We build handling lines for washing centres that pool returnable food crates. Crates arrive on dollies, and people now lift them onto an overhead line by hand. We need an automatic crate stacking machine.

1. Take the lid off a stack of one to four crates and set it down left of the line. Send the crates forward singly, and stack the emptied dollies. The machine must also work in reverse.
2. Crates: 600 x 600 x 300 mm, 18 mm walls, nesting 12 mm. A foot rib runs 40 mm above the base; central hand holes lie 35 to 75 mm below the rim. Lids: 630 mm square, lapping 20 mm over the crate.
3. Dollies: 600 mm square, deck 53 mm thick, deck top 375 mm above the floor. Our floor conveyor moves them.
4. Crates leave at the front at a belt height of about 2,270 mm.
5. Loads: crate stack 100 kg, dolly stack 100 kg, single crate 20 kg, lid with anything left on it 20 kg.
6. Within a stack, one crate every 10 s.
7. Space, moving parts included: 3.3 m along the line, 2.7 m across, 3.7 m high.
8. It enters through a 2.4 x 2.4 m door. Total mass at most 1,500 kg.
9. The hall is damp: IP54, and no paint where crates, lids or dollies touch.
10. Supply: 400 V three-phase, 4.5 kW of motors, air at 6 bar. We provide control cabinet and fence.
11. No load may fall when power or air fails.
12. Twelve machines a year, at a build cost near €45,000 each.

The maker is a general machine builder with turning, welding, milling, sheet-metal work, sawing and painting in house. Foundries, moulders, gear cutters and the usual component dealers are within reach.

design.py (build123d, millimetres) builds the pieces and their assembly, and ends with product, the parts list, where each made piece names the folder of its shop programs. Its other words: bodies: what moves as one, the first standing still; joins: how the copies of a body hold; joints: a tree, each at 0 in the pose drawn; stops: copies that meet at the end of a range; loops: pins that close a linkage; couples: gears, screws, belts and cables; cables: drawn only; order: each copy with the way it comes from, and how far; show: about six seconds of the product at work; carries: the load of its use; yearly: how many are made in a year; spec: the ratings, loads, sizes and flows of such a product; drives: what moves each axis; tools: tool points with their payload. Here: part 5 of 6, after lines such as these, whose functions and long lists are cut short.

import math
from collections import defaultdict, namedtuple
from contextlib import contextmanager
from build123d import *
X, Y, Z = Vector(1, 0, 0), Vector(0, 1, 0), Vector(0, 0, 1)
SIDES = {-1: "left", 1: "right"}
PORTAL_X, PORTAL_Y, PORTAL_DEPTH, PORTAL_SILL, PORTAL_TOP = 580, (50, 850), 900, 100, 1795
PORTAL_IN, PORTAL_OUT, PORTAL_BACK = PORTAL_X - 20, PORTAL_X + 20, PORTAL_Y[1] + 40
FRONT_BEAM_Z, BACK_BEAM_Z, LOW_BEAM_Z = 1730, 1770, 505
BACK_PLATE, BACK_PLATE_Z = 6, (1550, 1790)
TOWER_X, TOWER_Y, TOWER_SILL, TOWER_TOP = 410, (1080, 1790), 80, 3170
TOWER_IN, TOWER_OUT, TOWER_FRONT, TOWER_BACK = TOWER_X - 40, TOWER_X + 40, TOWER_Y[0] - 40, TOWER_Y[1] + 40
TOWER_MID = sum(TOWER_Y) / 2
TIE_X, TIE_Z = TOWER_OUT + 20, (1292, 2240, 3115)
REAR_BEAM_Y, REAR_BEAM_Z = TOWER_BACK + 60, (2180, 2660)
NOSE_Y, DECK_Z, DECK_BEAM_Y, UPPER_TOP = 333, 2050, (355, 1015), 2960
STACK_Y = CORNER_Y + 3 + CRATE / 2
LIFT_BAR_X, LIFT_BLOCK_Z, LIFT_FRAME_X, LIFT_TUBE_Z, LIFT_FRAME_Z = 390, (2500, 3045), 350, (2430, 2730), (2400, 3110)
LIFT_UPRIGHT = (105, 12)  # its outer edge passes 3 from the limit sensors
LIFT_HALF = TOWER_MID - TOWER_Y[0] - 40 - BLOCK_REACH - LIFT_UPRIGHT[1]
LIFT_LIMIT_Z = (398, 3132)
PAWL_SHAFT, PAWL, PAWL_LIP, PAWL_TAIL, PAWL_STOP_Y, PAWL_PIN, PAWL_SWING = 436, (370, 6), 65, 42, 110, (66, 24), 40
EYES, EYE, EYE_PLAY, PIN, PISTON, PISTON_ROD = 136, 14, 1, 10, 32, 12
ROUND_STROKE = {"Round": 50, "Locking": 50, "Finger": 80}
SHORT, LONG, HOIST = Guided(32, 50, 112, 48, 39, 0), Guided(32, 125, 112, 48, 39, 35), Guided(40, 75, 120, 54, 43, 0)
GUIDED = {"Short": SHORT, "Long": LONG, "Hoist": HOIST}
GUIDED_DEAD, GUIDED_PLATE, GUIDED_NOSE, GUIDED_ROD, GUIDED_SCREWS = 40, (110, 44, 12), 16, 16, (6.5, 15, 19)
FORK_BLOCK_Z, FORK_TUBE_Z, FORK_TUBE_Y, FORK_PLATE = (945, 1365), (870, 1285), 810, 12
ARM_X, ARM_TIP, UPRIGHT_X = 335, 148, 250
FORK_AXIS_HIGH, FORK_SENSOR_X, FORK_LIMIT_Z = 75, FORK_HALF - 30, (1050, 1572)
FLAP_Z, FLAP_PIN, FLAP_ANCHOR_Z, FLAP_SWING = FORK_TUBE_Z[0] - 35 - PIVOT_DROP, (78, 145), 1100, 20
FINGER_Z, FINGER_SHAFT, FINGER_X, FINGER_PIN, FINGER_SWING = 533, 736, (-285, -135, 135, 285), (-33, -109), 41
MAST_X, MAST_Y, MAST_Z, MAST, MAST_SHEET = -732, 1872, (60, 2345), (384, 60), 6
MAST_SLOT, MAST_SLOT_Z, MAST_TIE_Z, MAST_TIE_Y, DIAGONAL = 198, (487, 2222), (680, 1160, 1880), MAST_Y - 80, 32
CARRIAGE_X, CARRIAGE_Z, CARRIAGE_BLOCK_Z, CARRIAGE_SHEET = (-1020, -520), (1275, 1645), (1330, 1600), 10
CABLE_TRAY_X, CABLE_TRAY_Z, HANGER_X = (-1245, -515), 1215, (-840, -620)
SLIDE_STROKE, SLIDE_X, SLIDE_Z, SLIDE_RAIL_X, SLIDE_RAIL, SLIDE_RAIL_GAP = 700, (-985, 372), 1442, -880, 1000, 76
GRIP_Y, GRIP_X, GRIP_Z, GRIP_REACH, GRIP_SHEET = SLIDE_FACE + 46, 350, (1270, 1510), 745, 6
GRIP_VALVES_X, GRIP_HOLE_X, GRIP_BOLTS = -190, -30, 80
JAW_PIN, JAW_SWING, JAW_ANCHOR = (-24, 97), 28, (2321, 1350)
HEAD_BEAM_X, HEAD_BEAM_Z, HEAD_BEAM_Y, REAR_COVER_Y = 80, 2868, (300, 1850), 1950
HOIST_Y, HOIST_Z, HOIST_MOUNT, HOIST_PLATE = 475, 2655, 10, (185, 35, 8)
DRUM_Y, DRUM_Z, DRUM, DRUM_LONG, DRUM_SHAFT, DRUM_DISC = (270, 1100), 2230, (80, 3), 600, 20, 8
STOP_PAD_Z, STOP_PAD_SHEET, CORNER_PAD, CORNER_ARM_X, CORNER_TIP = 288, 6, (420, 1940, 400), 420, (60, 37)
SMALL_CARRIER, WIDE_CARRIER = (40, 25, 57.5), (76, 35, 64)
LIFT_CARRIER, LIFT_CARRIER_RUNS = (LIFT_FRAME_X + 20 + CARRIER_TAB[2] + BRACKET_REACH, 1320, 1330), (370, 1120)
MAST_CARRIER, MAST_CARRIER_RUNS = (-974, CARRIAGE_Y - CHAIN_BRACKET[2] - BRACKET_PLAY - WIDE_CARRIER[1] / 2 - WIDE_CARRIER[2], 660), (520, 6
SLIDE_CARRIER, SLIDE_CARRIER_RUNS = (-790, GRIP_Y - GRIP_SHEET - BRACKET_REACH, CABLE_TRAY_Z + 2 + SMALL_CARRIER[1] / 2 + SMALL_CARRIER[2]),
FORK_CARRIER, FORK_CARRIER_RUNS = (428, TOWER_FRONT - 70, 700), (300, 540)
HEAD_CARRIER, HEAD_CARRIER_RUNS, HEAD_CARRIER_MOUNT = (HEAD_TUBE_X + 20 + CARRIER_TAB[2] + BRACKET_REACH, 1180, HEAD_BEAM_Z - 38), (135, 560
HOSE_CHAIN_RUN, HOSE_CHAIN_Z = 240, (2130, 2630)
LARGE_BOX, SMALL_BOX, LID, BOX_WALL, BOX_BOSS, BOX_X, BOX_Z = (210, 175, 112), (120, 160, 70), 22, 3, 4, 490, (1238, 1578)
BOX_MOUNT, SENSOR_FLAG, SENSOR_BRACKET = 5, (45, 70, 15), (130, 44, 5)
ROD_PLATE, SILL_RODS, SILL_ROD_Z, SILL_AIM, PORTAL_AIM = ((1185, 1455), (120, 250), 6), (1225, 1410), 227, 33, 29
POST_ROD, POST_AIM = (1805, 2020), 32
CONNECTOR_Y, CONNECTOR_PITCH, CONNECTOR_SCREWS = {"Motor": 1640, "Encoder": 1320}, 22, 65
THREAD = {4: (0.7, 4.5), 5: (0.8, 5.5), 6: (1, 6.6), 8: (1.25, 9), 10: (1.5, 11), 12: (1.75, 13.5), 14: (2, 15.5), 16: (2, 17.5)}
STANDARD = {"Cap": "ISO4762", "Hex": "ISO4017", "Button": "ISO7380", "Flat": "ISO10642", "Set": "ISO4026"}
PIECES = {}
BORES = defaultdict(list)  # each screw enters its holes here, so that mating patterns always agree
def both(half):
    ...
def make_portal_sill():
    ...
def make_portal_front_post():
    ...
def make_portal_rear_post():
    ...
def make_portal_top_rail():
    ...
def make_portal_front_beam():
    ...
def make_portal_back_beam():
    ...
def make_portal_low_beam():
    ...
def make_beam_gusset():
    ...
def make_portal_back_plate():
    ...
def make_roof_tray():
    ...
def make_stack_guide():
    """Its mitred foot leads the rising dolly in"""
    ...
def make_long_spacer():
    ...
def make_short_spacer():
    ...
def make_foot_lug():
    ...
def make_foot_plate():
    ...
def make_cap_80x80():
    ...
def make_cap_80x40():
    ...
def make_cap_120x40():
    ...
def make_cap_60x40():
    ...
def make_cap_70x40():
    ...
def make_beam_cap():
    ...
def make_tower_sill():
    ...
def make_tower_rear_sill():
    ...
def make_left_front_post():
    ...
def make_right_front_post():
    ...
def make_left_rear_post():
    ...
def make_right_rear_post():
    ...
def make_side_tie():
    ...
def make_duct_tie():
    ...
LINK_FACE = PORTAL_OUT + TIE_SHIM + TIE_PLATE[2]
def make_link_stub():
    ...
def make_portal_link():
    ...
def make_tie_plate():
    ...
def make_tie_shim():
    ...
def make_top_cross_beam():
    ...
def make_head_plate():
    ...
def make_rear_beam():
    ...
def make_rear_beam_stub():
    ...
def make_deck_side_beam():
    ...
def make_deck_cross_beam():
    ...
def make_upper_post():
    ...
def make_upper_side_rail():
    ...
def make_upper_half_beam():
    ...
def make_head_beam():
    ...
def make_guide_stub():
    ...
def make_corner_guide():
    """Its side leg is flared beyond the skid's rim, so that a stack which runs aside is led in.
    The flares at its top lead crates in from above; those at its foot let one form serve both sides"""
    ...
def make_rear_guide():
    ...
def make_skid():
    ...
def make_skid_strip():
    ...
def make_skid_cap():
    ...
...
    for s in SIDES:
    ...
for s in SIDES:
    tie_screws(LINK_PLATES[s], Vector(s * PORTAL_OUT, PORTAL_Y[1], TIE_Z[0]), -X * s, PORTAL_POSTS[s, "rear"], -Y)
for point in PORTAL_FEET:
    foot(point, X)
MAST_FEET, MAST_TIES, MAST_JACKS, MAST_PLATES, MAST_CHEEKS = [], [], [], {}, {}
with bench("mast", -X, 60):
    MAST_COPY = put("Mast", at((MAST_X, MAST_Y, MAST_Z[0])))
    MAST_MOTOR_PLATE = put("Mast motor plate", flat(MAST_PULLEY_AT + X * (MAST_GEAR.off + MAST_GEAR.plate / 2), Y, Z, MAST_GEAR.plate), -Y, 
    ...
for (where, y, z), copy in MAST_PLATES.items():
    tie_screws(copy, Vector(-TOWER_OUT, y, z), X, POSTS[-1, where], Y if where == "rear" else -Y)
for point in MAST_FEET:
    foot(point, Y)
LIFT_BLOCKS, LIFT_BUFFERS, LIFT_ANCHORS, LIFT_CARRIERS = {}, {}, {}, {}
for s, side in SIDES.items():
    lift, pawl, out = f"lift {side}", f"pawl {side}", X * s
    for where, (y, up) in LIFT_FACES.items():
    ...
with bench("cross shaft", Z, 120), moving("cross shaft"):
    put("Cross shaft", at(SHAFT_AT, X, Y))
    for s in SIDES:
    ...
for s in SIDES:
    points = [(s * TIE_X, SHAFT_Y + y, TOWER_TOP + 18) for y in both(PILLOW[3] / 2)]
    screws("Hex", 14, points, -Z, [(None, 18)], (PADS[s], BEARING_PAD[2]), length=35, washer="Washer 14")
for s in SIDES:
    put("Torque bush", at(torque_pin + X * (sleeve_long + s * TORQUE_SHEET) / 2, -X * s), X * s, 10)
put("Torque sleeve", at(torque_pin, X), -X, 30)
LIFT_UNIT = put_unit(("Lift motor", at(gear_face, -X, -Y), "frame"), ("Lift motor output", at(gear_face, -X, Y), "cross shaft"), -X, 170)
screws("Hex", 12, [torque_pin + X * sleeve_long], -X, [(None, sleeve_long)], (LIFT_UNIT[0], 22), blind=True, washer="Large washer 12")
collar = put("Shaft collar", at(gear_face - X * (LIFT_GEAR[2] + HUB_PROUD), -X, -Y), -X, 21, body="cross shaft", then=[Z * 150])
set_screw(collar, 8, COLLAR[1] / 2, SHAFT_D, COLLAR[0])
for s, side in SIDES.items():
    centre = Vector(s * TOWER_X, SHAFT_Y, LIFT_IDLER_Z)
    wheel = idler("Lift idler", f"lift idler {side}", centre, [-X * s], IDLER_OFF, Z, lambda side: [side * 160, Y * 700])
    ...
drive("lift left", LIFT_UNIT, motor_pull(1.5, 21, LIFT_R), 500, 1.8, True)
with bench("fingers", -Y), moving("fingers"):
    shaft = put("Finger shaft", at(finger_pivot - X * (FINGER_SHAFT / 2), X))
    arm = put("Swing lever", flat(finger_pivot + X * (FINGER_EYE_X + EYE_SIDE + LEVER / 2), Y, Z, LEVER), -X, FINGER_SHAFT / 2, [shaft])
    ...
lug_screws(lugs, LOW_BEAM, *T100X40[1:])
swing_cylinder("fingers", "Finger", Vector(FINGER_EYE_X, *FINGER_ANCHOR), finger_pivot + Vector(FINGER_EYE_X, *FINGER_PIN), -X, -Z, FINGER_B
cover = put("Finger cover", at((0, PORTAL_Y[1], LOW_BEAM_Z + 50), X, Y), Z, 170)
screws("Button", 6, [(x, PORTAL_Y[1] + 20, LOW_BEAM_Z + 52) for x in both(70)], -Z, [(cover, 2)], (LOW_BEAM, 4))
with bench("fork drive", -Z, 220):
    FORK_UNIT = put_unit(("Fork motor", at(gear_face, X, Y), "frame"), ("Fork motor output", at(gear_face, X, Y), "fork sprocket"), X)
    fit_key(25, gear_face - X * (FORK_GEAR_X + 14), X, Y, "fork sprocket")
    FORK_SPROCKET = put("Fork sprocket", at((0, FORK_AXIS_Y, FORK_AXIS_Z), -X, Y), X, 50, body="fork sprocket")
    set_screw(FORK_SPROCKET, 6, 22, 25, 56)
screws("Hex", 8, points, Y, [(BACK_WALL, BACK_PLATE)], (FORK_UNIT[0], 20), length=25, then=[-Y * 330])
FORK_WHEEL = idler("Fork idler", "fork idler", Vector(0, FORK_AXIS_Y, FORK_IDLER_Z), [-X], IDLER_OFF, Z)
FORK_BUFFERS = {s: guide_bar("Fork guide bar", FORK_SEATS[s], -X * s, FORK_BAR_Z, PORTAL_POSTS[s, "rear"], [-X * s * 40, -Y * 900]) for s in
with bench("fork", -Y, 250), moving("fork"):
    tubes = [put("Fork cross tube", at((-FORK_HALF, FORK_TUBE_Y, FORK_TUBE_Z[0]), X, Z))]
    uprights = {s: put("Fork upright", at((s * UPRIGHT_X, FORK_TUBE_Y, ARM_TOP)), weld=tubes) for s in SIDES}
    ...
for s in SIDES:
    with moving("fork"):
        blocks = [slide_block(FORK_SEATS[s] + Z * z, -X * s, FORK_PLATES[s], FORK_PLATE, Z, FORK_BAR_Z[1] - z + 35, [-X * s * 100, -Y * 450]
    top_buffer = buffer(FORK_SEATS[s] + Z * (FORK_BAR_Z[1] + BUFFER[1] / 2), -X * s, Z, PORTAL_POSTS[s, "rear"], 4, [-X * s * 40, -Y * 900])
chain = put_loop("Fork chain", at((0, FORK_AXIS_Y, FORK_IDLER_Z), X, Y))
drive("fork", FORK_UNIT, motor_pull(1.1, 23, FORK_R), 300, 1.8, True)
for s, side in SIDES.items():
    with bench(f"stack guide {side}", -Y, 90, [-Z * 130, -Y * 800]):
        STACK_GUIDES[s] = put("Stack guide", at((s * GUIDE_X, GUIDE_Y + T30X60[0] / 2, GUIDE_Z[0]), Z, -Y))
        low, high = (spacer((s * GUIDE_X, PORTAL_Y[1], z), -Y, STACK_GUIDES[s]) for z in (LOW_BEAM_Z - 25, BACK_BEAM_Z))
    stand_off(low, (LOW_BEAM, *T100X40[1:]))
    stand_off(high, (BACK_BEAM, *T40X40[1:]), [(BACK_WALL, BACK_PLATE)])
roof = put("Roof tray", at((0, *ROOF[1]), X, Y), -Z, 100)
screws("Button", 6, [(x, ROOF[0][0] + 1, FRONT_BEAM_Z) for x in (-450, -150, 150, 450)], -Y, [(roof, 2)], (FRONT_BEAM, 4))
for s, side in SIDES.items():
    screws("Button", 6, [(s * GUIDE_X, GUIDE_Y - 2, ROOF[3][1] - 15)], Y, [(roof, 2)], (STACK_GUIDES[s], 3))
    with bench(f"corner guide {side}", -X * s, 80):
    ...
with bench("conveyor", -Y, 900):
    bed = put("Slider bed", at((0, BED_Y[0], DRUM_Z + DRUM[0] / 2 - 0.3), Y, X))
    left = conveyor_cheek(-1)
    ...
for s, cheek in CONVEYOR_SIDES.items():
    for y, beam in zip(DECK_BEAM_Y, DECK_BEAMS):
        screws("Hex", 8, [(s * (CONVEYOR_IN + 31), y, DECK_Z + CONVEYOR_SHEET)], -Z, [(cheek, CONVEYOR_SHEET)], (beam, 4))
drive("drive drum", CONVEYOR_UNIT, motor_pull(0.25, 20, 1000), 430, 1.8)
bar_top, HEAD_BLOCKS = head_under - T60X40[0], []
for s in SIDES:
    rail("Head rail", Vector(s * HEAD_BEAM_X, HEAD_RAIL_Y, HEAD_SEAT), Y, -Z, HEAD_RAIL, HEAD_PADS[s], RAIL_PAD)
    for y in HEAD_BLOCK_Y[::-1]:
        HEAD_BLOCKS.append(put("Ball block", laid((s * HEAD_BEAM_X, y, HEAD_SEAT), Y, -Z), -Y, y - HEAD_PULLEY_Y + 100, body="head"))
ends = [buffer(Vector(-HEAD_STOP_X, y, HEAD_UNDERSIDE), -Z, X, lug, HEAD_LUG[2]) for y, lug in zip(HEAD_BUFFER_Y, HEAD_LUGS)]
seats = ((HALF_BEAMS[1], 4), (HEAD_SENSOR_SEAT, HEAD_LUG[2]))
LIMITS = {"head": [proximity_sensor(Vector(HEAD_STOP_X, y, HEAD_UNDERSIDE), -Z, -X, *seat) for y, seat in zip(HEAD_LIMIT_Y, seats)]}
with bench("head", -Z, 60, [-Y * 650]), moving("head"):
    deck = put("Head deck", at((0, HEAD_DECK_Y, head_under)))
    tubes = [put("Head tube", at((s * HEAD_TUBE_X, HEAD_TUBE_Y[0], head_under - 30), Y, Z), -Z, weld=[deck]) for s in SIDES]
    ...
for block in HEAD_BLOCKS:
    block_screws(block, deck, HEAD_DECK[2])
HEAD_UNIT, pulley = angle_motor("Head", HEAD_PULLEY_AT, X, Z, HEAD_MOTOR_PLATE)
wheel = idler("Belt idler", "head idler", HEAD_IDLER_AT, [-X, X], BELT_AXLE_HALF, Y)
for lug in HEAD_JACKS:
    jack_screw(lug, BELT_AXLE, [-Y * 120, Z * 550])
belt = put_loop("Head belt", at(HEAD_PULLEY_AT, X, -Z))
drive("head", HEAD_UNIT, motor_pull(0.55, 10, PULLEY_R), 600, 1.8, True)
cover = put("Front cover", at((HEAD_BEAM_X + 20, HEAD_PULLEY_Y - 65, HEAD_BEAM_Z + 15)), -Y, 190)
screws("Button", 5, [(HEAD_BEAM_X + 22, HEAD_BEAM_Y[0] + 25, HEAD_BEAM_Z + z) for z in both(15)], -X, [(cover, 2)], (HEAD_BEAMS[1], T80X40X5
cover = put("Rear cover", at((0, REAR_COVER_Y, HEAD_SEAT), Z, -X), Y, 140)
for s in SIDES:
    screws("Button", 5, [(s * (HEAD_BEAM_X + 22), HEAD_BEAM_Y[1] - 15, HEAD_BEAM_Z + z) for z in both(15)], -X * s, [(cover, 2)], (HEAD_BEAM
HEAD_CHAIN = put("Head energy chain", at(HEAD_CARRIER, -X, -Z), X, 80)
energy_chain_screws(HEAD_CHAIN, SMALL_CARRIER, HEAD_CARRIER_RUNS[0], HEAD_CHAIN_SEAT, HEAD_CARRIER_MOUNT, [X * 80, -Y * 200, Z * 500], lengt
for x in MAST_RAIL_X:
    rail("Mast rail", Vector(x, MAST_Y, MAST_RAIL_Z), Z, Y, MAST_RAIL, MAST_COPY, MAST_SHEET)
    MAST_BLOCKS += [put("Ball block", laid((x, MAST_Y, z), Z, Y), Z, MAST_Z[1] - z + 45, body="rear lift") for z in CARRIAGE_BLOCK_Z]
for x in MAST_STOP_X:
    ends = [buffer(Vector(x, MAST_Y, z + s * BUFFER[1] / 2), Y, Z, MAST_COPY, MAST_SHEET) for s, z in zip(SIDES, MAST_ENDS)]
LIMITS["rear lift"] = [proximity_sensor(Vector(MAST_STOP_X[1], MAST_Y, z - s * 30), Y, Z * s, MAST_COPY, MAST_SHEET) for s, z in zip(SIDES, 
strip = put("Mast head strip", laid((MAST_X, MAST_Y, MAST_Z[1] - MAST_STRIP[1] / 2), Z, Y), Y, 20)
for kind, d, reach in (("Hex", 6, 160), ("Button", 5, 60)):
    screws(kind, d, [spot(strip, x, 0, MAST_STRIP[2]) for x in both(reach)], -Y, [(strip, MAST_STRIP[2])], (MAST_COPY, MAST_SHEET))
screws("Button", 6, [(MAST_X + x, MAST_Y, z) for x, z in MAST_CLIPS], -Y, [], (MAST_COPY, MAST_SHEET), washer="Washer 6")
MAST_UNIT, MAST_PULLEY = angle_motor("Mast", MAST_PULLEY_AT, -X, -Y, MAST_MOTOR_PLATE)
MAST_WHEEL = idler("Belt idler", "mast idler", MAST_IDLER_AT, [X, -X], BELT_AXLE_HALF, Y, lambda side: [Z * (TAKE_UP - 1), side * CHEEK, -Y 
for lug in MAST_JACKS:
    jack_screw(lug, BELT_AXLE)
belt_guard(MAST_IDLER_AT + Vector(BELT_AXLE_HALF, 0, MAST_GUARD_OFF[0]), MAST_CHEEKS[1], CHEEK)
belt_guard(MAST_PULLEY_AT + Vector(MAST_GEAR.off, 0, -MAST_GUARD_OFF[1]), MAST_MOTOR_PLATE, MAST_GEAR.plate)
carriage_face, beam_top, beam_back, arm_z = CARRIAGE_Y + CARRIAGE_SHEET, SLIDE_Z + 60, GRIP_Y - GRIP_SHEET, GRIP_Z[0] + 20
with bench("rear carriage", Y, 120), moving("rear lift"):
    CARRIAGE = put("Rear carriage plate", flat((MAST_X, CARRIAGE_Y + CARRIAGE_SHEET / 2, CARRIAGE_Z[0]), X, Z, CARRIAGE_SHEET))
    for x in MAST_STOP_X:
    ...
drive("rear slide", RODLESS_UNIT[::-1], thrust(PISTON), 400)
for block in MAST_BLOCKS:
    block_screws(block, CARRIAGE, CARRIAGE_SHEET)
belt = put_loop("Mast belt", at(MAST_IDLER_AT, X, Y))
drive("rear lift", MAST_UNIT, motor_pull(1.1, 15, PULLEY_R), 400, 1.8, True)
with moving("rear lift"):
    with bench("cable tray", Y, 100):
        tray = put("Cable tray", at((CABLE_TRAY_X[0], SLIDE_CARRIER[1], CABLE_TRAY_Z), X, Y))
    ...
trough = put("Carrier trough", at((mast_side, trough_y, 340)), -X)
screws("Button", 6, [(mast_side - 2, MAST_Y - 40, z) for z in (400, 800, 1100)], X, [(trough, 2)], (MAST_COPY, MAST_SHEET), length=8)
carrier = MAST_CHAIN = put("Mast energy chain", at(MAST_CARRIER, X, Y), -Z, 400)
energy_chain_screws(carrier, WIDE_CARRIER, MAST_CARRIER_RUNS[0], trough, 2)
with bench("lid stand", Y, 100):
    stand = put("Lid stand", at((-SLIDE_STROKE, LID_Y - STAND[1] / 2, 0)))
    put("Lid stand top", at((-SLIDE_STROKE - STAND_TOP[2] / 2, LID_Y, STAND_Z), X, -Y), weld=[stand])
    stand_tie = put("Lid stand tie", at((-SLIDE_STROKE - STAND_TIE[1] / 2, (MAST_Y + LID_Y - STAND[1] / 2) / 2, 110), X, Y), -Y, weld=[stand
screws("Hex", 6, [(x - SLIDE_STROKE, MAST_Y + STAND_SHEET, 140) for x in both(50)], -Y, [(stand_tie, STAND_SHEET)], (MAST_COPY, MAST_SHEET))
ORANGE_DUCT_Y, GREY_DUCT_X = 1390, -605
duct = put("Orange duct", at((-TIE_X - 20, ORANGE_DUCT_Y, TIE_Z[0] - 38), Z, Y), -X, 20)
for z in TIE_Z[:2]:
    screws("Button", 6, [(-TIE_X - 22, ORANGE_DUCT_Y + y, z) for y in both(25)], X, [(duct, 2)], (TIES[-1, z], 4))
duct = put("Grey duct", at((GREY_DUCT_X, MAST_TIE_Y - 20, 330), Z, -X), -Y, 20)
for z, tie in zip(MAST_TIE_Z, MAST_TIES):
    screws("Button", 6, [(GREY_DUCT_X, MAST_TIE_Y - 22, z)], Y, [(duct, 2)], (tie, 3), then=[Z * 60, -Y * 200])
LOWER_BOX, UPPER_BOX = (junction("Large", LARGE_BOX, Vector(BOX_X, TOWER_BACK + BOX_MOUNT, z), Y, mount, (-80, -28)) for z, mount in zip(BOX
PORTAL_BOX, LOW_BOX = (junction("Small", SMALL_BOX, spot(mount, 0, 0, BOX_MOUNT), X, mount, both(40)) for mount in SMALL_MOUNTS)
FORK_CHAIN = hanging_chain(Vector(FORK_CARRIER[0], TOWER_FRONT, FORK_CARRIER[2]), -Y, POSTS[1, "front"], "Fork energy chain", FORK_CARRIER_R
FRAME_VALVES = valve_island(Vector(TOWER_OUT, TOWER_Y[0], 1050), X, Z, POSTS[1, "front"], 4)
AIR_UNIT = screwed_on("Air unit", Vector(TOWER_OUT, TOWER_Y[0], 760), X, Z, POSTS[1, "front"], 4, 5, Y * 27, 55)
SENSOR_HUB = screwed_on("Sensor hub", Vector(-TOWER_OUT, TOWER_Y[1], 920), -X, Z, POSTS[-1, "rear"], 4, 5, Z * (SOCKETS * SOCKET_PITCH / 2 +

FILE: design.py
CONNECTORS = [screwed_on("Base connector", Vector(TOWER_OUT, TOWER_Y[1], z), X, Z, POSTS[1, "rear"], 4, 5, Y * 28, 5) for z in (820, 540)]
DRIVE_CONNECTORS = {kind: screwed_on(kind + " connector", Vector(TOWER_OUT, y, TOWER_SILL + 40), X, -Y, SILLS[1], 4, 5, Y * CONNECTOR_SCREWS, 5) for kind, y in CONNECTOR_Y.items()}
HOSE_CHAINS = {post: hose_chain(*HOSE_CHAIN_AT[post], POSTS[post], arm) for post, arm in HOSE_ARMS.items()}
SILL_LOOK = X.rotate(Axis.Y, -SILL_AIM)
PHOTOCELLS = [
    # A dolly has run past the fingers; one stands in the portal's mouth
    sensor_rod(Vector(-PORTAL_X, PORTAL_Y[0] + 40, 290), Y, Z, X, PORTAL_POSTS[-1, "front"], 4, 55),
    sensor_rod(Vector(-PORTAL_X, PORTAL_Y[0] - 40, 440), -Y, Z, X, PORTAL_POSTS[-1, "front"], 4, 60, piece="Tilted photocell"),
    # A stack has passed the stop pad, and how high it is
    sensor_rod(Vector(-TOWER_X, TOWER_BACK, 760), Y, -Z, X, POSTS[-1, "rear"], 4),
    sensor_rod(Vector(-TOWER_X, TOWER_BACK, 1330), Y, -Z, X, POSTS[-1, "rear"], 4, 110, [X * 60, -Z * 300]),
    # The top crate nears the head
    *(sensor_rod(Vector(s * 95, REAR_BEAM_Y, REAR_BEAM_Z[0] + 30), Z, X * s, -Y, REAR_BEAMS[0], 3) for s in SIDES),
    # Over the skid at the dolly's deck: at the gates, and in the tower
    *(sensor_rod(Vector(-TOWER_OUT - ROD_PLATE[2], y, SILL_ROD_Z), -X, Y * s, SILL_LOOK, ROD_SEAT, ROD_PLATE[2], 205) for s, y in zip(SIDES, SILL_RODS)),
    # The belt under the head is clear
    sensor_rod(Vector(TOWER_X, NOSE_Y + 80, DRUM_Z + 20), Y, Z, -X, UPPER_POSTS[1], 4, 150),
    # Past the rear posts at the stack's sides: how many crates are left
    *(sensor_rod(Vector(s * TOWER_OUT, *POST_ROD), X * s, Z, (-Y).rotate(Axis.Z, -s * POST_AIM), POSTS[s, "rear"], 4, 130, [-Y * 150]) for s in SIDES),
]
upright_y = TOWER_MID - LIFT_HALF - LIFT_UPRIGHT[1] / 2
LIMITS["lift"] = [
    proximity_sensor(Vector(-TOWER_OUT, upright_y, LIFT_LIMIT_Z[0]), X, -Y, LIFT_SENSOR_SEAT, SENSOR_BRACKET[2], [Y * 80, -X * 150]),
    proximity_sensor(Vector(-TOWER_OUT, upright_y, LIFT_LIMIT_Z[1]), X, -Y, TIES[-1, TIE_Z[2]], 4, [Z * 150]),
]

seats = ((FORK_SENSOR_SEAT, SENSOR_BRACKET[2]), (BACK_WALL, BACK_PLATE))
LIMITS["fork"] = [proximity_sensor(Vector(FORK_SENSOR_X, PORTAL_BACK, z), -Y, Z, *seat) for z, seat in zip(FORK_LIMIT_Z, seats)]
# Earth studs
TOWER_EARTH = earth_stud(Vector(TOWER_OUT, TOWER_Y[1] - 15, 1010), X, Z, POSTS[1, "rear"], 4)
PORTAL_EARTH = (earth_stud(Vector(-LINK_FACE - 20, PORTAL_Y[1] + 110, TIE_Z[0] + 40), Z, -Y, LINKS[-1], 4),
                earth_stud(Vector(-PORTAL_OUT, PORTAL_Y[1], TIE_Z[0] + 170), -X, -Z, PORTAL_POSTS[-1, "rear"], 4))
MAST_EARTH = (earth_stud(Vector(MAST_FACE - 95, MAST_TIE_Y, MAST_TIE_Z[2] - 20), -Z, X, MAST_TIES[2], 3),
              earth_stud(Vector(-TOWER_OUT, TOWER_Y[1], MAST_TIE_Z[2] - 200), -X, Z, POSTS[-1, "rear"], 4))


# ---------------------------------------------------------------- Cables and hoses

CABLES = []
POWER, ENCODER, SIGNAL, CONDUIT = (10, "#a9aaa6 plastic"), (8, "#a9aaa6 plastic"), (5, "#77797a plastic"), (20, "#a9aaa6 plastic")
BUS, CHAIN_BUS, EARTH = (8, "#4a4c4f plastic"), (8, "#62b83c plastic"), (5, "#9db82e plastic")
HOSE, BLACK_HOSE, AIR_LINE = (6, "#2f6fd0 plastic"), (6, "#232426 plastic"), (8, "#2f6fd0 plastic")
CYLINDER_OF = {entry["joint"]: entry["by"][0] for entry in DRIVES}
OUTSIDE, UNDER_BOX = TOWER_OUT + 12, 75  # the nearest lane beside the tower; the drop under a box


def cable(kind, *corners):
    """Straight runs joined by bends. Among the corners, a body's name says what carries those after it, and a number gives the next one's radius."""
    body, radius, points = "frame", None, []
    for corner in corners:
        if isinstance(corner, str):
            body = corner
        elif isinstance(corner, (int, float)):
            radius = corner
        elif not points or (Vector(corner) - points[-1][1]).length > 1:
            points.append((body, Vector(corner), radius or 4 * kind[0]))
            radius = None
    legs = [b[1] - a[1] for a, b in zip(points, points[1:])]
    room = [leg.length / (1 if k in (0, len(legs) - 1) else 2) for k, leg in enumerate(legs)]
    through = [(*points[0][:2], legs[0])]
    for k, (body, point, radius) in enumerate(points[1:-1]):
        reach = min(radius * math.tan(math.radians(legs[k].get_angle(legs[k + 1])) / 2), room[k], room[k + 1])
        through += [(body, point - legs[k].normalized() * reach, legs[k]), (body, point + legs[k + 1].normalized() * reach, legs[k + 1])]
    through.append((*points[-1][:2], legs[-1]))
    apart = [b for a, b in zip([None, *through], through) if a is None or (b[1] - a[1]).length > 0.5]
    CABLES.append({"d": kind[0], "finish": kind[1], "through": [[body, listed(point), listed(way.normalized())] for body, point, way in apart]})


def shifted(shift, *corners):
    return [Vector(c) + Vector(shift) if isinstance(c, (tuple, Vector)) else c for c in corners]


def into(copy, point, way, lead):
    """The last run to a plug or port, whose mouth faces that way."""
    return [spot(copy, *(Vector(point) + way * lead)), spot(copy, *point)]


def from_box(box, k, size=LARGE_BOX, drop=UNDER_BOX):
    x, z = GLANDS[size][k]
    return into(box, (x, TERMINALS[0], z), -Y, size[1] / 2 + TERMINALS[0] + drop)[::-1]


def from_inlet(k, name, lead):
    """From a motor's own gland on the connector of the power cables (0) or of the encoders (1)."""
    kind = list(DRIVE_CABLES)[k]
    return into(DRIVE_CONNECTORS[kind], drive_gland(kind, name), X, lead)[::-1]


def to_motor(name, k, lead):
    mouth, way = motor_gland(name, k)
    return [spot(name + " motor-1", *(MOTORS[name][0] * Pos(point)).position) for point in (mouth + way * lead, mouth)]


def to_photocell(k, lead=60):
    swivel = cell_swivel(PORTAL_AIM * PHOTOCELLS[k].startswith("Tilted"))
    return [spot(PHOTOCELLS[k], *(swivel * Pos(point)).position) for point in (CELL_PLUG - Y * lead, CELL_PLUG)]


def to_limit(axis, end, lead=45):
    return into(LIMITS[axis][end], (0, -20, 6), -Y, lead)


def from_hub(row, column, lead=30):
    return into(SENSOR_HUB, hub_socket(row, column), Z, lead)[::-1]


def from_valve(valve, k, lead, island=FRAME_VALVES):
    return into(island, valve_port(valve, k), X, lead)[::-1]


def to_round_cylinder(name, k):
    """The flow controls' elbows point back along the barrel."""
    y, stroke = PISTON / 2 + 9, ROUND_STROKE[CYLINDER_OF[name].split()[0]]
    points = ([(0, y, -45), (0, y, 20.5)], [(-11, y, -45), (-11, y, 55), (0, y, stroke + 45), (0, y, stroke + 74.5)])[k]
    return [name + " barrel", *(spot(CYLINDER_OF[name], *point) for point in points)]


def to_guided_cylinder(name, k, lead, second=False):
    """second: the port on the other side, which is joined to the same chamber."""
    unit = GUIDED[CYLINDER_OF[name].split()[0]]
    z = (-14, 14 - unit.stroke - GUIDED_DEAD)[k]
    return into(CYLINDER_OF[name], (-unit.wide / 2, 0, z), -X, lead) if second else into(CYLINDER_OF[name], (unit.wide / 2 + 12, 0, z), X, lead)


def in_chain(chain, size, runs, lane, body="frame", past=60):
    """From the fixed end of an energy chain to its moving end."""
    r = size[2]
    return [spot(chain, -r, runs[0] + past, lane), r, spot(chain, -r, -r, lane), r, spot(chain, r, -r, lane), body, spot(chain, r, runs[1] + past, lane)]


def in_hose_chain(chain, lane):
    return in_chain(chain, SMALL_CARRIER, (HOSE_CHAIN_RUN, HOSE_CHAIN_RUN), lane)


def outside_in(corners):
    """The same way through a hose chain, from its outer run."""
    first, r, a, _, b, _, last = corners
    return [last, r, b, r, a, first]


def forward(k):
    """Under the right tie to the front post."""
    x, j = OUTSIDE + 11 * (k % 3), 11 * (k // 3)
    return [(x, TOWER_Y[1] - 20, 1065), (x, TOWER_Y[1] - 150, 1238 - j), (x, TOWER_FRONT - 24 - j, 1238 - j)]


def above(corner, z):
    return (*tuple(corner)[:2], z)


def to_front_post(k, name, number):
    """A motor's power cable goes up the rear post and along a lane under the tie; its encoder's goes along the sill and up the front post."""
    lane = forward(number)
    x, y, z = lane[-1]
    if k == 0:
        start, rise = from_inlet(k, name, 70), TOWER_Y[1] - 52 - 11 * (number // 3)
        return [*start, (x, rise, 400), (x, rise, 1100), *lane[1:]]
    start = from_inlet(k, name, 55 + 4 * number)
    return [*start, (start[1].X, y, start[1].Z), (x, y, start[1].Z + 70), lane[-1]]


def along_floor(k, end):
    """From the upper box down the right rear post, and along the rear sill to x = end."""
    i, j = 11 * (k % 2), 11 * (k // 2)
    x, y, z = OUTSIDE + i, TOWER_BACK + 18 + j, 150 - i
    return [(x + 40, TOWER_BACK - 25 - j, 1410), (x + 40, TOWER_BACK - 25 - j, 1075), (x, y, 960), (x, y, z), (end, y, z)]


def along_rear_beam(k):
    """From the upper box up the right rear post to the back of the lower rear beam."""
    x, y = OUTSIDE + 11 * k, REAR_BEAM_Y + 27
    return [(OUTSIDE, TOWER_BACK - 22 - 11 * k, 1410), (OUTSIDE, TOWER_BACK - 22 - 11 * k, 1760), (x, y, 2020), (x, y, REAR_BEAM_Z[0] + 13 + 11 * k)]


def to_gripper(lane, x):
    """From the rear sill through the energy chains of mast and slide to the gripper's valve island."""
    u, y, z = 9 * lane, MAST_Y - 185, CABLE_TRAY_Z - 36
    mast = in_chain(MAST_CHAIN, WIDE_CARRIER, MAST_CARRIER_RUNS, 2 * u, "rear lift", 75)
    slide = in_chain(SLIDE_CHAIN, SMALL_CARRIER, SLIDE_CARRIER_RUNS, u, "rear slide", GRIP_HOLE_X - SLIDE_CARRIER[0] - SLIDE_CARRIER_RUNS[1] + u)
    slide[0] = spot(SLIDE_CHAIN, -SMALL_CARRIER[2], SLIDE_CARRIER_RUNS[0] + 85, u)
    end = into(GRIP_VALVES, (u, ISLAND_HALF, 23), Y, GRIP_HOLE_X - GRIP_VALVES_X - ISLAND_HALF + u)
    side = CARRIAGE_X[0] - 45
    return [(x, y + u, 150), (mast[0].X, y + u, 150), (mast[0].X, y + u, mast[0].Z), *mast, (side, mast[-1].Y + u, mast[-1].Z), (side, mast[-1].Y + u, z),
            (side, slide[0].Y, z), above(slide[0], z), *slide, *end]


# Supply, from a control cabinet that is left out, through four keyed connectors:
#   400 V 3~, fused 16 A: an inverter with overload trip for each motor; lift 3.3 A, fork and mast 2.5 A, head 1.4 A, drum 0.8 A.
#     Each has a screened cable 4G1.5, with a brake pair where it has a brake, unbroken from its module of the motor connector
#   Encoders: absolute, so that no axis is homed; each has a screened cable, unbroken from its module of the encoder connector
#   24 V DC, fused 10 A: the four spring brakes (1 A each, from the inverters' brake outputs); and, through the two base connectors,
#     their trunks and the boxes, which carry nothing else but the fieldbus: sensors, dump valve and valve islands.
#     This branch has a 4 A fuse of its own in the cabinet, for its M12 plugs and thin leads
#   6 bar air: the service unit, then the valve islands of frame and gripper. When it fails, check valves hold the cylinders,
#     end locks hold flaps and swing jaw shut, and the load holds the pawls
#   Earth: each motor by its own core; the tower by a stud from the lower box, and portal and mast by jumpers from the tower
# The machine works inside a fence, which is left out like the cabinet. The stop buttons on cabinet and fence take the torque off all
# inverters, drop the brakes, and cut the dump valve's two solenoids, which shuts off and vents the air.
# The cable ties, and the leads of the cylinders' reed switches, which follow the hoses, are left out
for box, connector, y in zip((LOWER_BOX, UPPER_BOX), CONNECTORS, (TOWER_Y[1] + 5, TOWER_Y[1] - 25)):
    terminal, (over, gland) = spot(box, -20, *MAIN_GLAND), into(connector, (0, 80, 30), Y, 55)
    x, out = TIE_X + 68, BOX_X + 195
    cable(CONDUIT, terminal, (out, terminal.Y, terminal.Z), (out, terminal.Y - 130, terminal.Z - 15), (x, y, terminal.Z - 35), (x, y, over.Z + 110), (over.X, over.Y, over.Z + 10), gland)

for k, kind in enumerate((POWER, ENCODER)):
    start, lane, x = from_inlet(k, "Lift", 70 + 20 * k), along_rear_beam(3 + k), TIE_X + 30 + 13 * k
    top, (_, y, z) = to_motor("Lift", k, 110), lane[-1]
    riser = [(x, TOWER_Y[1] - 160, start[1].Z + 30), (x, TOWER_Y[1] - 52, 400), (x, TOWER_Y[1] - 52, 1420), above(lane[1], 1540)][1 - k:]
    rise = shifted((-8 * k, 8 * k, 0), (-TOWER_X - 27, y, z), (-TOWER_X - 27, y, z + 90), (-TOWER_X - 27, TOWER_BACK + 14, z + 220), (-TOWER_X - 27, TOWER_BACK + 14, top[0].Z))
    cable(kind, *start, *riser, *lane[1:], (rise[0].X, y, z), *rise[1:], (top[0].X, rise[-1].Y, top[0].Z), *top)

    x, y, top = -TOWER_OUT - 60 - 11 * k, MAST_TIE_Y - 38, to_motor("Mast", k, 70)
    start, lane, duct = from_inlet(k, "Mast", 75), along_floor(k, x)[3:], GREY_DUCT_X + both(16)[k]
    past = [(TIE_X + 55, start[1].Y + 120, start[1].Z), (TIE_X + 55, TOWER_Y[1] - 60, start[1].Z)] * k
    cable(kind, *start, *past, above(lane[0], start[1].Z), *lane, (x, y, 150 - 11 * k), (duct, y, 150 - 11 * k), (duct, y, 2050), above(top[0], 2290 - 20 * k), *top)

    lane, end = to_front_post(k, "Fork", k), to_motor("Fork", k, 500)
    cable(kind, *lane, above(lane[-1], end[0].Z - 150), (lane[-1][0], end[0].Y, end[0].Z - 60), (lane[-1][0], end[0].Y, end[0].Z), end[1])

    lane, end = to_front_post(k, "Head", 3 + k), to_motor("Head", k, 70)
    top = shifted((8 * k, -8 * k, 8 * k), (TOWER_X + 28, NOSE_Y - 8, DECK_Z - 40), (TOWER_X + 28, NOSE_Y - 8, UPPER_TOP - 15), (-250, NOSE_Y - 8, UPPER_TOP - 15), (-250, NOSE_Y - 8, end[0].Z))
    cable(kind, *lane, above(lane[-1], top[0].Z), *top, *end)

lane, end = to_front_post(0, "Drum", 2), into(CONVEYOR_UNIT[0], (0, 0, DRUM_END + DRUM_GLAND[1]), Z, 28)
cable((8, POWER[1]), *lane, above(lane[-1], 1880), (end[0].X, lane[-1][1], 1880), above(end[0], 1880), *end)

# The portal's boxes: the upper one takes the fork's top sensor, the lower one the sensors of the floor conveyor
lane, end = forward(5), from_box(PORTAL_BOX, 0, SMALL_BOX)[::-1]
cable(POWER, *from_box(LOWER_BOX, 5), *lane, above(lane[-1], end[0].Z), (PORTAL_OUT + 20, lane[-1][1], end[0].Z), (PORTAL_OUT + 20, PORTAL_Y[1] - 80, end[0].Z), *end)
end = to_limit("fork", 1, 50)
cable(SIGNAL, *from_box(PORTAL_BOX, 2, SMALL_BOX, 60), (PORTAL_IN - 70, PORTAL_Y[1] - 110, 1480), (PORTAL_IN - 70, PORTAL_Y[1] - 110, 1705), (end[0].X - 45, end[0].Y, 1705), (end[0].X - 45, end[0].Y, end[0].Z), *end)
for k in (0, 1):
    end, z = from_box(LOW_BOX, 2 * k, SMALL_BOX, 150 - 20 * k)[::-1], PORTAL_SILL + 42 + 20 * k
    lane, y = forward(6 + k), TOWER_FRONT - 34 - 11 * k
    cable(POWER, *from_box(LOWER_BOX, 6 + k), *lane[:2], (lane[2][0], y, lane[2][2]), (PORTAL_OUT + 10, y, lane[2][2]), (PORTAL_OUT + 10, y, z), (PORTAL_OUT + 10, 250, z), *end)

start, end = from_box(UPPER_BOX, 7), from_box(LOWER_BOX, 9)[::-1]
cable(BUS, *start, (TIE_X + 70, TOWER_BACK - 12, start[1].Z), (TIE_X + 70, TOWER_BACK - 12, end[0].Z), *end)  # fieldbus and 24 V, from box to box

start = from_box(LOWER_BOX, 10, drop=45)
cable(EARTH, *start, (TOWER_EARTH.X, TOWER_BACK + 15, start[1].Z - 30), above(TOWER_EARTH, start[1].Z - 30), TOWER_EARTH)
for (level, upright), way, rise in ((PORTAL_EARTH, -Y, -Z), (MAST_EARTH, X, Z)):
    cable(EARTH, level, level + way * 35, upright + rise * 42, upright)

# Sensors
for k in (0, 1):
    lane, end, x = along_rear_beam(k), to_photocell(5 - k, 40), both(-155)[k]
    cable(SIGNAL, *from_box(UPPER_BOX, 10 + k), *lane, (x, *lane[-1][1:]), (x, lane[-1][1], end[0].Z - 25), (x, end[0].Y, end[0].Z - 25), *end)
for k, number in enumerate((2, 5)):
    lane, end = along_rear_beam(number), to_limit("head", k, 25)
    x, z, up = HEAD_BEAM_X + 26, HEAD_BEAM_Z + 20 - 10 * k, TOWER_X + 25 + 7 * k
    cable(SIGNAL, *from_box(UPPER_BOX, 9 - k), *lane, (up, *lane[-1][1:]), (up, lane[-1][1], 2330), (up, TOWER_BACK + 14, 2450), (up, TOWER_BACK + 14, z), (x, TOWER_BACK + 14, z),
          (x, end[0].Y + 130, z), (end[0].X, end[0].Y + 70, end[0].Z), *end)
lane, end = forward(9), to_photocell(8)
x, y, z = TOWER_X + 26, end[0].Y + 20, DECK_Z - 60
cable(SIGNAL, *from_box(LOWER_BOX, 0), *lane, above(lane[-1], z), (x, TOWER_FRONT - 150, z), (x, y, z), (x, y, end[0].Z), *end)
cable(SIGNAL, *from_box(UPPER_BOX, 0), *along_rear_beam(6)[:2], *to_photocell(10, 120))
start, end, y = from_hub(2, 0, 40), to_photocell(9), TOWER_Y[1] - 56
cable(SIGNAL, *start, (start[1].X, y, start[1].Z), (start[1].X, y, end[0].Z - 80), *end)
lane, end = forward(10), to_limit("fork", 0)
cable(SIGNAL, *from_box(LOWER_BOX, 1), *lane, above(lane[-1], end[0].Z), *end)
start = from_hub(0, 0, 35)
cable(BUS, *from_box(UPPER_BOX, 4), *along_floor(2, start[1].X + 15), (start[1].X + 15, TOWER_BACK + 29, 600), (start[1].X, TOWER_BACK + 29, start[1].Z), *start[::-1])
for k, row in enumerate((1, 3)):
    start, end = from_hub(row, 0), to_photocell(2 + k, (260, 160)[k])
    cable(SIGNAL, *start, (start[1].X, TOWER_BACK + 22, start[1].Z), (start[1].X, TOWER_BACK + 22, end[0].Z), *end)
start, end = from_hub(4, 0, 180), to_limit("rear lift", 0, 40)
cable(SIGNAL, *start, (start[1].X, end[0].Y, end[0].Z), *end)
start, end, y = from_hub(5, 0, 170), to_limit("rear lift", 1, 60), MAST_Y - 35
cable(SIGNAL, *start, (start[1].X, y, start[1].Z + 40), (start[1].X, y, end[0].Z - 60), (start[1].X, end[0].Y, end[0].Z), *end)
RUN_Z = SILL_ROD_Z + 35
for row, cell in enumerate((7, 6, 1, 0)):
    start, end, y = from_hub(row, 1), to_photocell(cell, 10 if cell == 1 else 60), TOWER_Y[1] - 50 - 6 * row
    x = -TOWER_OUT - 76 - 7 * row
    z = PORTAL_SILL + 93 - 7 * cell
    run = [(x, end[0].Y, RUN_Z), *end] if cell > 1 else [(x, TOWER_FRONT - 30, RUN_Z), (-PORTAL_IN + 6, PORTAL_Y[1] - 60, z), (-PORTAL_IN + 6, end[0].Y, z), *end]
    cable(SIGNAL, *start, (start[1].X, y, start[1].Z), (x, y, 600), (x, y, RUN_Z), *run)
start, end, y = from_hub(4, 1), to_limit("lift", 0, 25), TOWER_Y[1] - 80
cable(SIGNAL, *start, (start[1].X, y, start[1].Z), (start[1].X, y, end[0].Z), (-OUTSIDE, end[0].Y + 40, end[0].Z), *end)
start, end, y, z = from_hub(5, 1), to_limit("lift", 1, 50), TOWER_Y[1] - 50, TIE_Z[2] - 48
cable(SIGNAL, *start, (start[1].X, y, start[1].Z), (start[1].X, y, z), (-TOWER_OUT - 6, y, z), (-TOWER_OUT - 6, end[0].Y + 70, z), above(end[0], z), *end)

# Valve islands: fieldbus, 24 V and air
lane, end = forward(8), into(FRAME_VALVES, (0, ISLAND_HALF, 23), Y, 75)
cable(BUS, *from_box(LOWER_BOX, 8), *lane[:2], (lane[2][0], TOWER_Y[0] + 80, lane[2][2]), *end)
lane, end = forward(11), into(AIR_UNIT, (35, 45, 30), X, 30)
cable(SIGNAL, *from_box(LOWER_BOX, 11), *lane[:2], above(end[0], lane[2][2]), *end)  # the dump valve
start, end = into(AIR_UNIT, (35, 12, 40), X, 45)[::-1], into(FRAME_VALVES, (0, -ISLAND_HALF, 23), -Y, 80)
cable(AIR_LINE, *start, above(start[1], end[0].Z), *end)
start, end = into(AIR_UNIT, (35, 12, 15), X, 25)[::-1], into(FRAME_VALVES, (-16, -ISLAND_HALF, 23), -Y, 100)
cable(SIGNAL, *start, above(start[1], end[0].Z), *end)
for k in (0, 1):
    x = -TOWER_OUT - 66 - 9 * k
    cable(CHAIN_BUS if k == 0 else BUS, *from_box(UPPER_BOX, 5 + k), *along_floor(4 + k, x), *to_gripper(k - 1, x))
start, x = into(AIR_UNIT, (35, -12, 25), X, 45)[::-1], -TOWER_OUT - 84
cable(AIR_LINE, *start, above(start[1], 178), (OUTSIDE, TOWER_BACK + 51, 178), (x, TOWER_BACK + 51, 178), *to_gripper(1, x))

# Two hoses for each cylinder
for k in (0, 1):
    for valve, name in enumerate(("stop pad", "corner pad left", "corner pad right")):
        start, end = from_valve(valve, k, 70 + 8 * valve), to_guided_cylinder(name, k, 60)
        x, y, z = OUTSIDE + 7 * k + 8, TOWER_BACK + 75 + 7 * k, 170 + 7 * valve
        if name == "stop pad":
            run = [60, (110, y, z), 110, (110, y + 60, 35), 110, (end[0].X, y + 60, 35)]  # spare length, in a loop
        elif end[0].Z < CORNER_PAD[2]:
            run = [above(end[0], z)]
        else:
            run = [(-TOWER_OUT - 45 - 7 * k, y, z), (-TOWER_OUT - 45 - 7 * k, y, end[0].Z)]
        cable((HOSE, BLACK_HOSE)[k], *start, (x, start[1].Y, z + 200), (x, start[1].Y, z), (x, y, z), *run, *end)

    start, end = from_valve(3, k, 94), to_round_cylinder("fingers", k)
    x, y, z = TIE_X + 26 + 7 * k, PORTAL_BACK + 10 + 7 * k, LOW_BEAM_Z + 62
    cable(BLACK_HOSE, *start, (x, start[1].Y, z), (x, y, z), (-110, y, z), (-110, end[1].Y + 20, end[1].Z + 50), (-110, end[1].Y + 20, end[1].Z), *end)

    for valve, (s, side) in enumerate(SIDES.items(), 10):
        start, end = from_valve(valve, k, 126 + 8 * (valve - 10)), to_guided_cylinder(f"gate {side}", k, 60)
        run = [(x, start[1].Y, z + 14), (x, y, z + 14), (end[0].X + 60, y, z + 14), above(end[0], z + 14)] if s < 0 else [(x + 14, start[1].Y, end[0].Z), (x + 14, end[0].Y + 45, end[0].Z)]
        cable((HOSE, BLACK_HOSE)[k], *start, *run, *end)

    for valve, (s, side) in enumerate(SIDES.items(), 4):
        start, end = from_valve(valve, k, 102 + 8 * (valve - 4)), to_round_cylinder(f"flap {side}", k)
        chain = in_chain(FORK_CHAIN, SMALL_CARRIER, FORK_CARRIER_RUNS, s * (4 + 7 * k), "fork", 45)
        x, y, z = TIE_X + 50 + 7 * k + 14 * (valve - 4), FORK_TUBE_Y + 32 + 7 * k, FORK_TUBE_Z[1] - 62 - 7 * k
        cable(BLACK_HOSE, *start, above(start[1], 930), (x, TOWER_Y[0] + 60, 905), (x, chain[0].Y, 905), (x, chain[0].Y, chain[0].Z), *chain, (chain[-1].X - 65, chain[-1].Y - 10, chain[-1].Z), (chain[-1].X - 75, y, z),
              (s * (UPRIGHT_X + 42), y, z), (s * (UPRIGHT_X + 42), end[1].Y, z), above(end[1], z), *end)

    for valve, (s, side) in enumerate(SIDES.items(), 6):
        start, end = from_valve(valve, k, 70 + 8 * (valve - 6)), to_round_cylinder(f"pawl {side}", k)
        chain = in_chain(LIFT_CARRIERS[s], SMALL_CARRIER, LIFT_CARRIER_RUNS, s * (4 + 7 * k), f"lift {side}", 85)
        x, z = TIE_X + 28 + 7 * k + 14 * (valve - 6), LIFT_TUBE_Z[1] + 70
        way = [(x, start[1].Y, 1200), (x, start[1].Y, chain[0].Z)]
        if s < 0:
            right, left = (in_hose_chain(HOSE_CHAINS[hand, "rear"], both(9)[k]) for hand in (1, -1))
            y, low = REAR_BEAM_Y + 7 * k, REAR_BEAM_Z[1] + 38
            way[1:] = [(x, start[1].Y, 2180), (x, TOWER_Y[1] - 90, 2180), (right[-1].X, TOWER_Y[1] - 90, 2400), (right[-1].X, TOWER_Y[1] - 90, right[-1].Z), *outside_in(right),
                       (right[0].X, y, right[0].Z), (right[0].X, y, low), (left[0].X, y, low), (left[0].X, y, left[0].Z), *left,
                       (left[-1].X, ORANGE_DUCT_Y - 15 - 7 * k, left[-1].Z), (-TIE_X - 45, ORANGE_DUCT_Y - 15 - 7 * k, 2700), (-TIE_X - 45, ORANGE_DUCT_Y - 15 - 7 * k, chain[0].Z),
                       (-TIE_X - 95, ORANGE_DUCT_Y - 15 - 7 * k, chain[0].Z), (-TIE_X - 95, chain[0].Y, chain[0].Z)]
        cable(HOSE if (s, k) == (-1, 0) else BLACK_HOSE, *start, *way, *chain[:-1], above(chain[-1], z), (chain[-1].X, end[1].Y, z), above(end[1], z - 110), *end)

    # One valve works both jaws of the head, so that they move together; the other works the hoist
    for valve, (s, name) in enumerate(zip(SIDES, ("head jaw right", "head hoist")), 8):
        start, end = from_valve(valve, k, 45 + 8 * (valve - 8)), to_guided_cylinder(name, k, 24 + 4 * k if s > 0 else 125 + 8 * k)
        lane, u = s * (4 + 7 * k), 7 * k + 14 * (valve - 8)
        chain, carrier = in_hose_chain(HOSE_CHAINS[1, "front"], lane), in_chain(HEAD_CHAIN, SMALL_CARRIER, HEAD_CARRIER_RUNS, lane, "head", 35)
        x, y, z, last = TIE_X + 56 + u, TOWER_FRONT - 60, HEAD_BEAM_Z - 45 + u, carrier[-1]
        low = bar_top - 16 - 8 * k
        across = [(end[0].X, last.Y, low), (end[0].X, last.Y - 40, end[0].Z)] if s > 0 else [(last.X, end[0].Y, low), "head hoist"]  # a loop for the hoist's stroke
        cable(BLACK_HOSE, *start, (x, start[1].Y, 1200), (x, start[1].Y, 1420), (x - 40, y, 1600), (x - 40, y, chain[0].Z), *chain, above(chain[-1], z), (320, chain[-1].Y, z),
              (carrier[0].X, chain[-1].Y, carrier[0].Z), *carrier[1:], above(last, low), *across, *end)
    cable(BLACK_HOSE, "head hoist", *to_guided_cylinder("head jaw right", k, 57 - 12 * k, True)[::-1], *to_guided_cylinder("head jaw left", k, 45 - 12 * k))

    start = from_valve(2, k, 50, GRIP_VALVES)
    end = to_round_cylinder("swing jaw", k)
    cable(HOSE, "rear slide", *start, (start[1].X, end[1].Y + 30, start[1].Z), (end[1].X, end[1].Y + 30, start[1].Z), *end)
    start, end = from_valve(0, k, 36 + 8 * k, GRIP_VALVES), to_guided_cylinder("push jaw", k, 60)
    x, y, z = GRIP_X + 38, GRIP_Y + 19, start[1].Z
    cable(HOSE, "rear slide", *start, (x - 120, y, z), (x, y, z), (x, y + 90, z), (x, end[0].Y - 60, arm_z + 8 * k), (x, end[0].Y, end[0].Z), *end)
    start, end = from_valve(4, k, 70, GRIP_VALVES), into(RODLESS_UNIT[0], RODLESS_PORTS[k], Y, 60)
    cable(HOSE, "rear slide", *start, (start[1].X, end[0].Y, end[0].Z), *end)


# ---------------------------------------------------------------- The machine at work

def pair(name, value):
    return {f"{name} {side}": value for side in SIDES.values()}


def extended(name, out):
    return {f"{name} left": out, f"{name} right": out - LONG.stroke}


PICK, GIVE = -1985, 5  # of the lift: with the pawls low enough to shut under the foot rib; and with the last crate at the head
JAWS_IN, JAWS_OUT = (pair("head jaw", end) for end in both(SHORT.stroke / 2))
GRIPPER_OPEN, GRIPPER_SHUT = {"swing jaw": JAW_SWING, "push jaw": SHORT.stroke}, {"swing jaw": 0, "push jaw": 0}
SHOW = [
    {"move": {"lift left": -1000, **pair("pawl", PAWL_SWING), **pair("flap", FLAP_SWING), **JAWS_IN, **GRIPPER_OPEN, **extended("corner pad", 0), **extended("gate", LONG.stroke), "stop pad": -50}, "seconds": 1.1},
    {"move": {"lift left": PICK, "head": STACK_Y - HOIST_Y, "fork": -110, "fingers": FINGER_SWING, "stop pad": 0, **extended("corner pad", 116), "rear lift": -500}, "seconds": 1.3},
    {"move": {**pair("pawl", 0), **pair("flap", 0), **GRIPPER_SHUT, **extended("corner pad", 0)}, "seconds": 0.5},
    {"move": {"lift left": GIVE, "fork": 180, "rear lift": 600, "rear slide": SLIDE_STROKE}, "seconds": 2},
    {"move": {**JAWS_OUT, "fingers": 0, **extended("gate", 0)}, "seconds": 0.4},
    {"move": {"lift left": -60, "rear lift": 300}, "seconds": 0.3},
    {"move": {"head": 0, "rear lift": -500}, "seconds": 1.2},
    {"move": {"head hoist": 65, **GRIPPER_OPEN}, "seconds": 0.4},
    {"move": {**JAWS_IN, "rear lift": -250}, "seconds": 0.3},
    {"move": {"head hoist": 0, "lift left": 0, "fork": 0, "rear lift": 0}, "seconds": 0.5},
    {"move": {"drive drum": 430, "rear slide": 0, **GRIPPER_SHUT}, "seconds": 1},
]

for piece in PLACES:
    if " screw M" in piece:
        kind, _, size = piece.split()
        PIECES[piece] = {"bought": f"{STANDARD[kind]} {size}"}
    elif threads := [{"male": False, "d": b.d, "pitch": THREAD[b.d][0], "from": listed(b.start), "to": listed(b.start + b.way * b.depth)} for b in BORES[piece] if b.tapped]:
        PIECES[piece]["threads"] = threads


def placed(piece, shape):
    return [place * shape for place in PLACES[piece]]


if __name__ == "__main__":
    assembly = Compound(children=[
        *placed("Portal sill", make_portal_sill()),  # Portal sill
        *placed("Portal front post", make_portal_front_post()),  # Portal front post
        *placed("Portal rear post", make_portal_rear_post()),  # Portal rear post
        *placed("Portal top rail", make_portal_top_rail()),  # Portal top rail
        *placed("Portal front beam", make_portal_front_beam()),  # Portal front beam
        *placed("Portal back beam", make_portal_back_beam()),  # Portal back beam
        *placed("Portal low beam", make_portal_low_beam()),  # Portal low beam
        *placed("Beam gusset", make_beam_gusset()),  # Beam gusset
        *placed("Portal back plate", make_portal_back_plate()),  # Portal back plate
        *placed("Roof tray", make_roof_tray()),  # Roof tray
        *placed("Stack guide", make_stack_guide()),  # Stack guide
        *placed("Long spacer", make_long_spacer()),  # Long spacer
        *placed("Short spacer", make_short_spacer()),  # Short spacer
        *placed("Foot lug", make_foot_lug()),  # Foot lug
        *placed("Foot plate", make_foot_plate()),  # Foot plate
        *placed("Cap 80x80", make_cap_80x80()),  # Cap 80x80
        *placed("Cap 80x40", make_cap_80x40()),  # Cap 80x40
        *placed("Cap 120x40", make_cap_120x40()),  # Cap 120x40
        *placed("Cap 60x40", make_cap_60x40()),  # Cap 60x40
        *placed("Cap 70x40", make_cap_70x40()),  # Cap 70x40
        *placed("Beam cap", make_beam_cap()),  # Beam cap
        *placed("Tower sill", make_tower_sill()),  # Tower sill
        *placed("Tower rear sill", make_tower_rear_sill()),  # Tower rear sill
        *placed("Left front post", make_left_front_post()),  # Left front post
        *placed("Right front post", make_right_front_post()),  # Right front post
        *placed("Left rear post", make_left_rear_post()),  # Left rear post
        *placed("Right rear post", make_right_rear_post()),  # Right rear post
        *placed("Side tie", make_side_tie()),  # Side tie
        *placed("Duct tie", make_duct_tie()),  # Duct tie
        *placed("Link stub", make_link_stub()),  # Link stub
        *placed("Portal link", make_portal_link()),  # Portal link
        *placed("Tie plate", make_tie_plate()),  # Tie plate
        *placed("Tie shim", make_tie_shim()),  # Tie shim
        *placed("Top cross beam", make_top_cross_beam()),  # Top cross beam
        *placed("Head plate", make_head_plate()),  # Head plate
        *placed("Rear beam", make_rear_beam()),  # Rear beam
        *placed("Rear beam stub", make_rear_beam_stub()),  # Rear beam stub
        *placed("Deck side beam", make_deck_side_beam()),  # Deck side beam
        *placed("Deck cross beam", make_deck_cross_beam()),  # Deck cross beam
        *placed("Upper post", make_upper_post()),  # Upper post
        *placed("Upper side rail", make_upper_side_rail()),  # Upper side rail
        *placed("Upper half beam", make_upper_half_beam()),  # Upper half beam
        *placed("Head beam", make_head_beam()),  # Head beam
        *placed("Guide stub", make_guide_stub()),  # Guide stub
        *placed("Corner guide", make_corner_guide()),  # Corner guide
        *placed("Rear guide", make_rear_guide()),  # Rear guide
        *placed("Skid", make_skid()),  # Skid
        *placed("Skid strip", make_skid_strip()),  # Skid strip
        *placed("Skid cap", make_skid_cap()),  # Skid cap
        *placed("Lift guide bar", make_lift_guide_bar()),  # Lift guide bar
        *placed("Fork guide bar", make_fork_guide_bar()),  # Fork guide bar
        *placed("Slide block", make_slide_block()),  # Slide block
        *placed("Block shim", make_block_shim()),  # Block shim
        *placed("Head rail pad", make_head_rail_pad()),  # Head rail pad
        *placed("Slide rail pad", make_slide_rail_pad()),  # Slide rail pad
        *placed("Striker", make_striker()),  # Striker
        *placed("Tip", make_tip()),  # Tip
        *placed("Pivot block", make_pivot_block()),  # Pivot block
        *placed("Pivot lug", make_pivot_lug()),  # Pivot lug
        *placed("Flap shaft", make_flap_shaft()),  # Flap shaft
        *placed("Finger shaft", make_finger_shaft()),  # Finger shaft
        *placed("Pawl shaft", make_pawl_shaft()),  # Pawl shaft
        *placed("Cylinder boss", make_cylinder_boss()),  # Cylinder boss
        *placed("Bearing pad", make_bearing_pad()),  # Bearing pad
        *placed("Torque plate", make_torque_plate()),  # Torque plate
        *placed("Lift idler cheek", make_lift_idler_cheek()),  # Lift idler cheek
        *placed("Jack lug", make_jack_lug()),  # Jack lug
        *placed("Cross shaft", make_cross_shaft()),  # Cross shaft
        *placed("Lift upright", make_lift_upright()),  # Lift upright
        *placed("Lift lower tube", make_lift_lower_tube()),  # Lift lower tube
        *placed("Lift upper tube", make_lift_upper_tube()),  # Lift upper tube
        *placed("Pawl anchor plate", make_pawl_anchor_plate()),  # Pawl anchor plate
        *placed("Carrier tab", make_carrier_tab()),  # Carrier tab
        *placed("Lift panel", make_lift_panel()),  # Lift panel
        *placed("Anchor pad", make_anchor_pad()),  # Anchor pad
        *placed("Sensor flag", make_sensor_flag()),  # Sensor flag
        *placed("Pawl", make_pawl()),  # Pawl
        *placed("Pawl stop", make_pawl_stop()),  # Pawl stop
        *placed("Pawl lever", make_pawl_lever()),  # Pawl lever
        *placed("Carrier hanger", make_carrier_hanger()),  # Carrier hanger
        *placed("Fork side plate", make_fork_side_plate()),  # Fork side plate
        *placed("Fork cross tube", make_fork_cross_tube()),  # Fork cross tube
        *placed("Fork upright", make_fork_upright()),  # Fork upright
        *placed("Left fork arm", make_left_fork_arm()),  # Left fork arm
        *placed("Right fork arm", make_right_fork_arm()),  # Right fork arm
        *placed("Fork brace", make_fork_brace()),  # Fork brace
        *placed("Chain lug", make_chain_lug()),  # Chain lug
        *placed("Fork carrier tab", make_fork_carrier_tab()),  # Fork carrier tab
        *placed("Left side panel", make_left_side_panel()),  # Left side panel
        *placed("Right side panel", make_right_side_panel()),  # Right side panel
        *placed("Flap arm", make_flap_arm()),  # Flap arm
        *placed("Flap plate", make_flap_plate()),  # Flap plate
        *placed("Flap lever", make_flap_lever()),  # Flap lever
        *placed("Finger", make_finger()),  # Finger
        *placed("Swing lever", make_swing_lever()),  # Swing lever
        *placed("Finger cover", make_finger_cover()),  # Finger cover
        *placed("Fork idler cheek", make_fork_idler_cheek()),  # Fork idler cheek
        *placed("Finger boss", make_finger_boss()),  # Finger boss
        *placed("Mast", make_mast()),  # Mast
        *placed("Mast head strip", make_mast_head_strip()),  # Mast head strip
        *placed("Mast tie", make_mast_tie()),  # Mast tie
        *placed("Mast diagonal", make_mast_diagonal()),  # Mast diagonal
        *placed("Mast lug", make_mast_lug()),  # Mast lug
        *placed("Mast motor plate", make_mast_motor_plate()),  # Mast motor plate
        *placed("Mast idler plate", make_mast_idler_plate()),  # Mast idler plate
        *placed("Mast idler cheek", make_mast_idler_cheek()),  # Mast idler cheek
        *placed("Idler bridge", make_idler_bridge()),  # Idler bridge
        *placed("Belt guard", make_belt_guard()),  # Belt guard
        *placed("Orange duct", make_orange_duct()),  # Orange duct
        *placed("Grey duct", make_grey_duct()),  # Grey duct
        *placed("Carrier trough", make_carrier_trough()),  # Carrier trough
        *placed("Rear carriage plate", make_rear_carriage_plate()),  # Rear carriage plate
        *placed("Driver tab", make_driver_tab()),  # Driver tab
        *placed("Shock lug", make_shock_lug()),  # Shock lug
        *placed("Cable tray", make_cable_tray()),  # Cable tray
        *placed("Tray hanger", make_tray_hanger()),  # Tray hanger
        *placed("Slide beam", make_slide_beam()),  # Slide beam
        *placed("Gripper back plate", make_gripper_back_plate()),  # Gripper back plate
        *placed("Gripper cheek", make_gripper_cheek()),  # Gripper cheek
        *placed("Gripper arm", make_gripper_arm()),  # Gripper arm
        *placed("Gripper cross tube", make_gripper_cross_tube()),  # Gripper cross tube
        *placed("Jaw anchor plate", make_jaw_anchor_plate()),  # Jaw anchor plate
        *placed("Jaw cylinder plate", make_jaw_cylinder_plate()),  # Jaw cylinder plate
        *placed("Jaw tube", make_jaw_tube()),  # Jaw tube
        *placed("Jaw side", make_jaw_side()),  # Jaw side
        *placed("Lid hook", make_lid_hook()),  # Lid hook
        *placed("Jaw lever", make_jaw_lever()),  # Jaw lever
        *placed("Jaw bar", make_jaw_bar()),  # Jaw bar
        *placed("Push jaw", make_push_jaw()),  # Push jaw
        *placed("Jaw ledge", make_jaw_ledge()),  # Jaw ledge
        *placed("Lid stand", make_lid_stand()),  # Lid stand
        *placed("Lid stand top", make_lid_stand_top()),  # Lid stand top
        *placed("Lid stand tie", make_lid_stand_tie()),  # Lid stand tie
        *placed("Head motor plate", make_head_motor_plate()),  # Head motor plate
        *placed("Head idler plate", make_head_idler_plate()),  # Head idler plate
        *placed("Buffer lug", make_buffer_lug()),  # Buffer lug
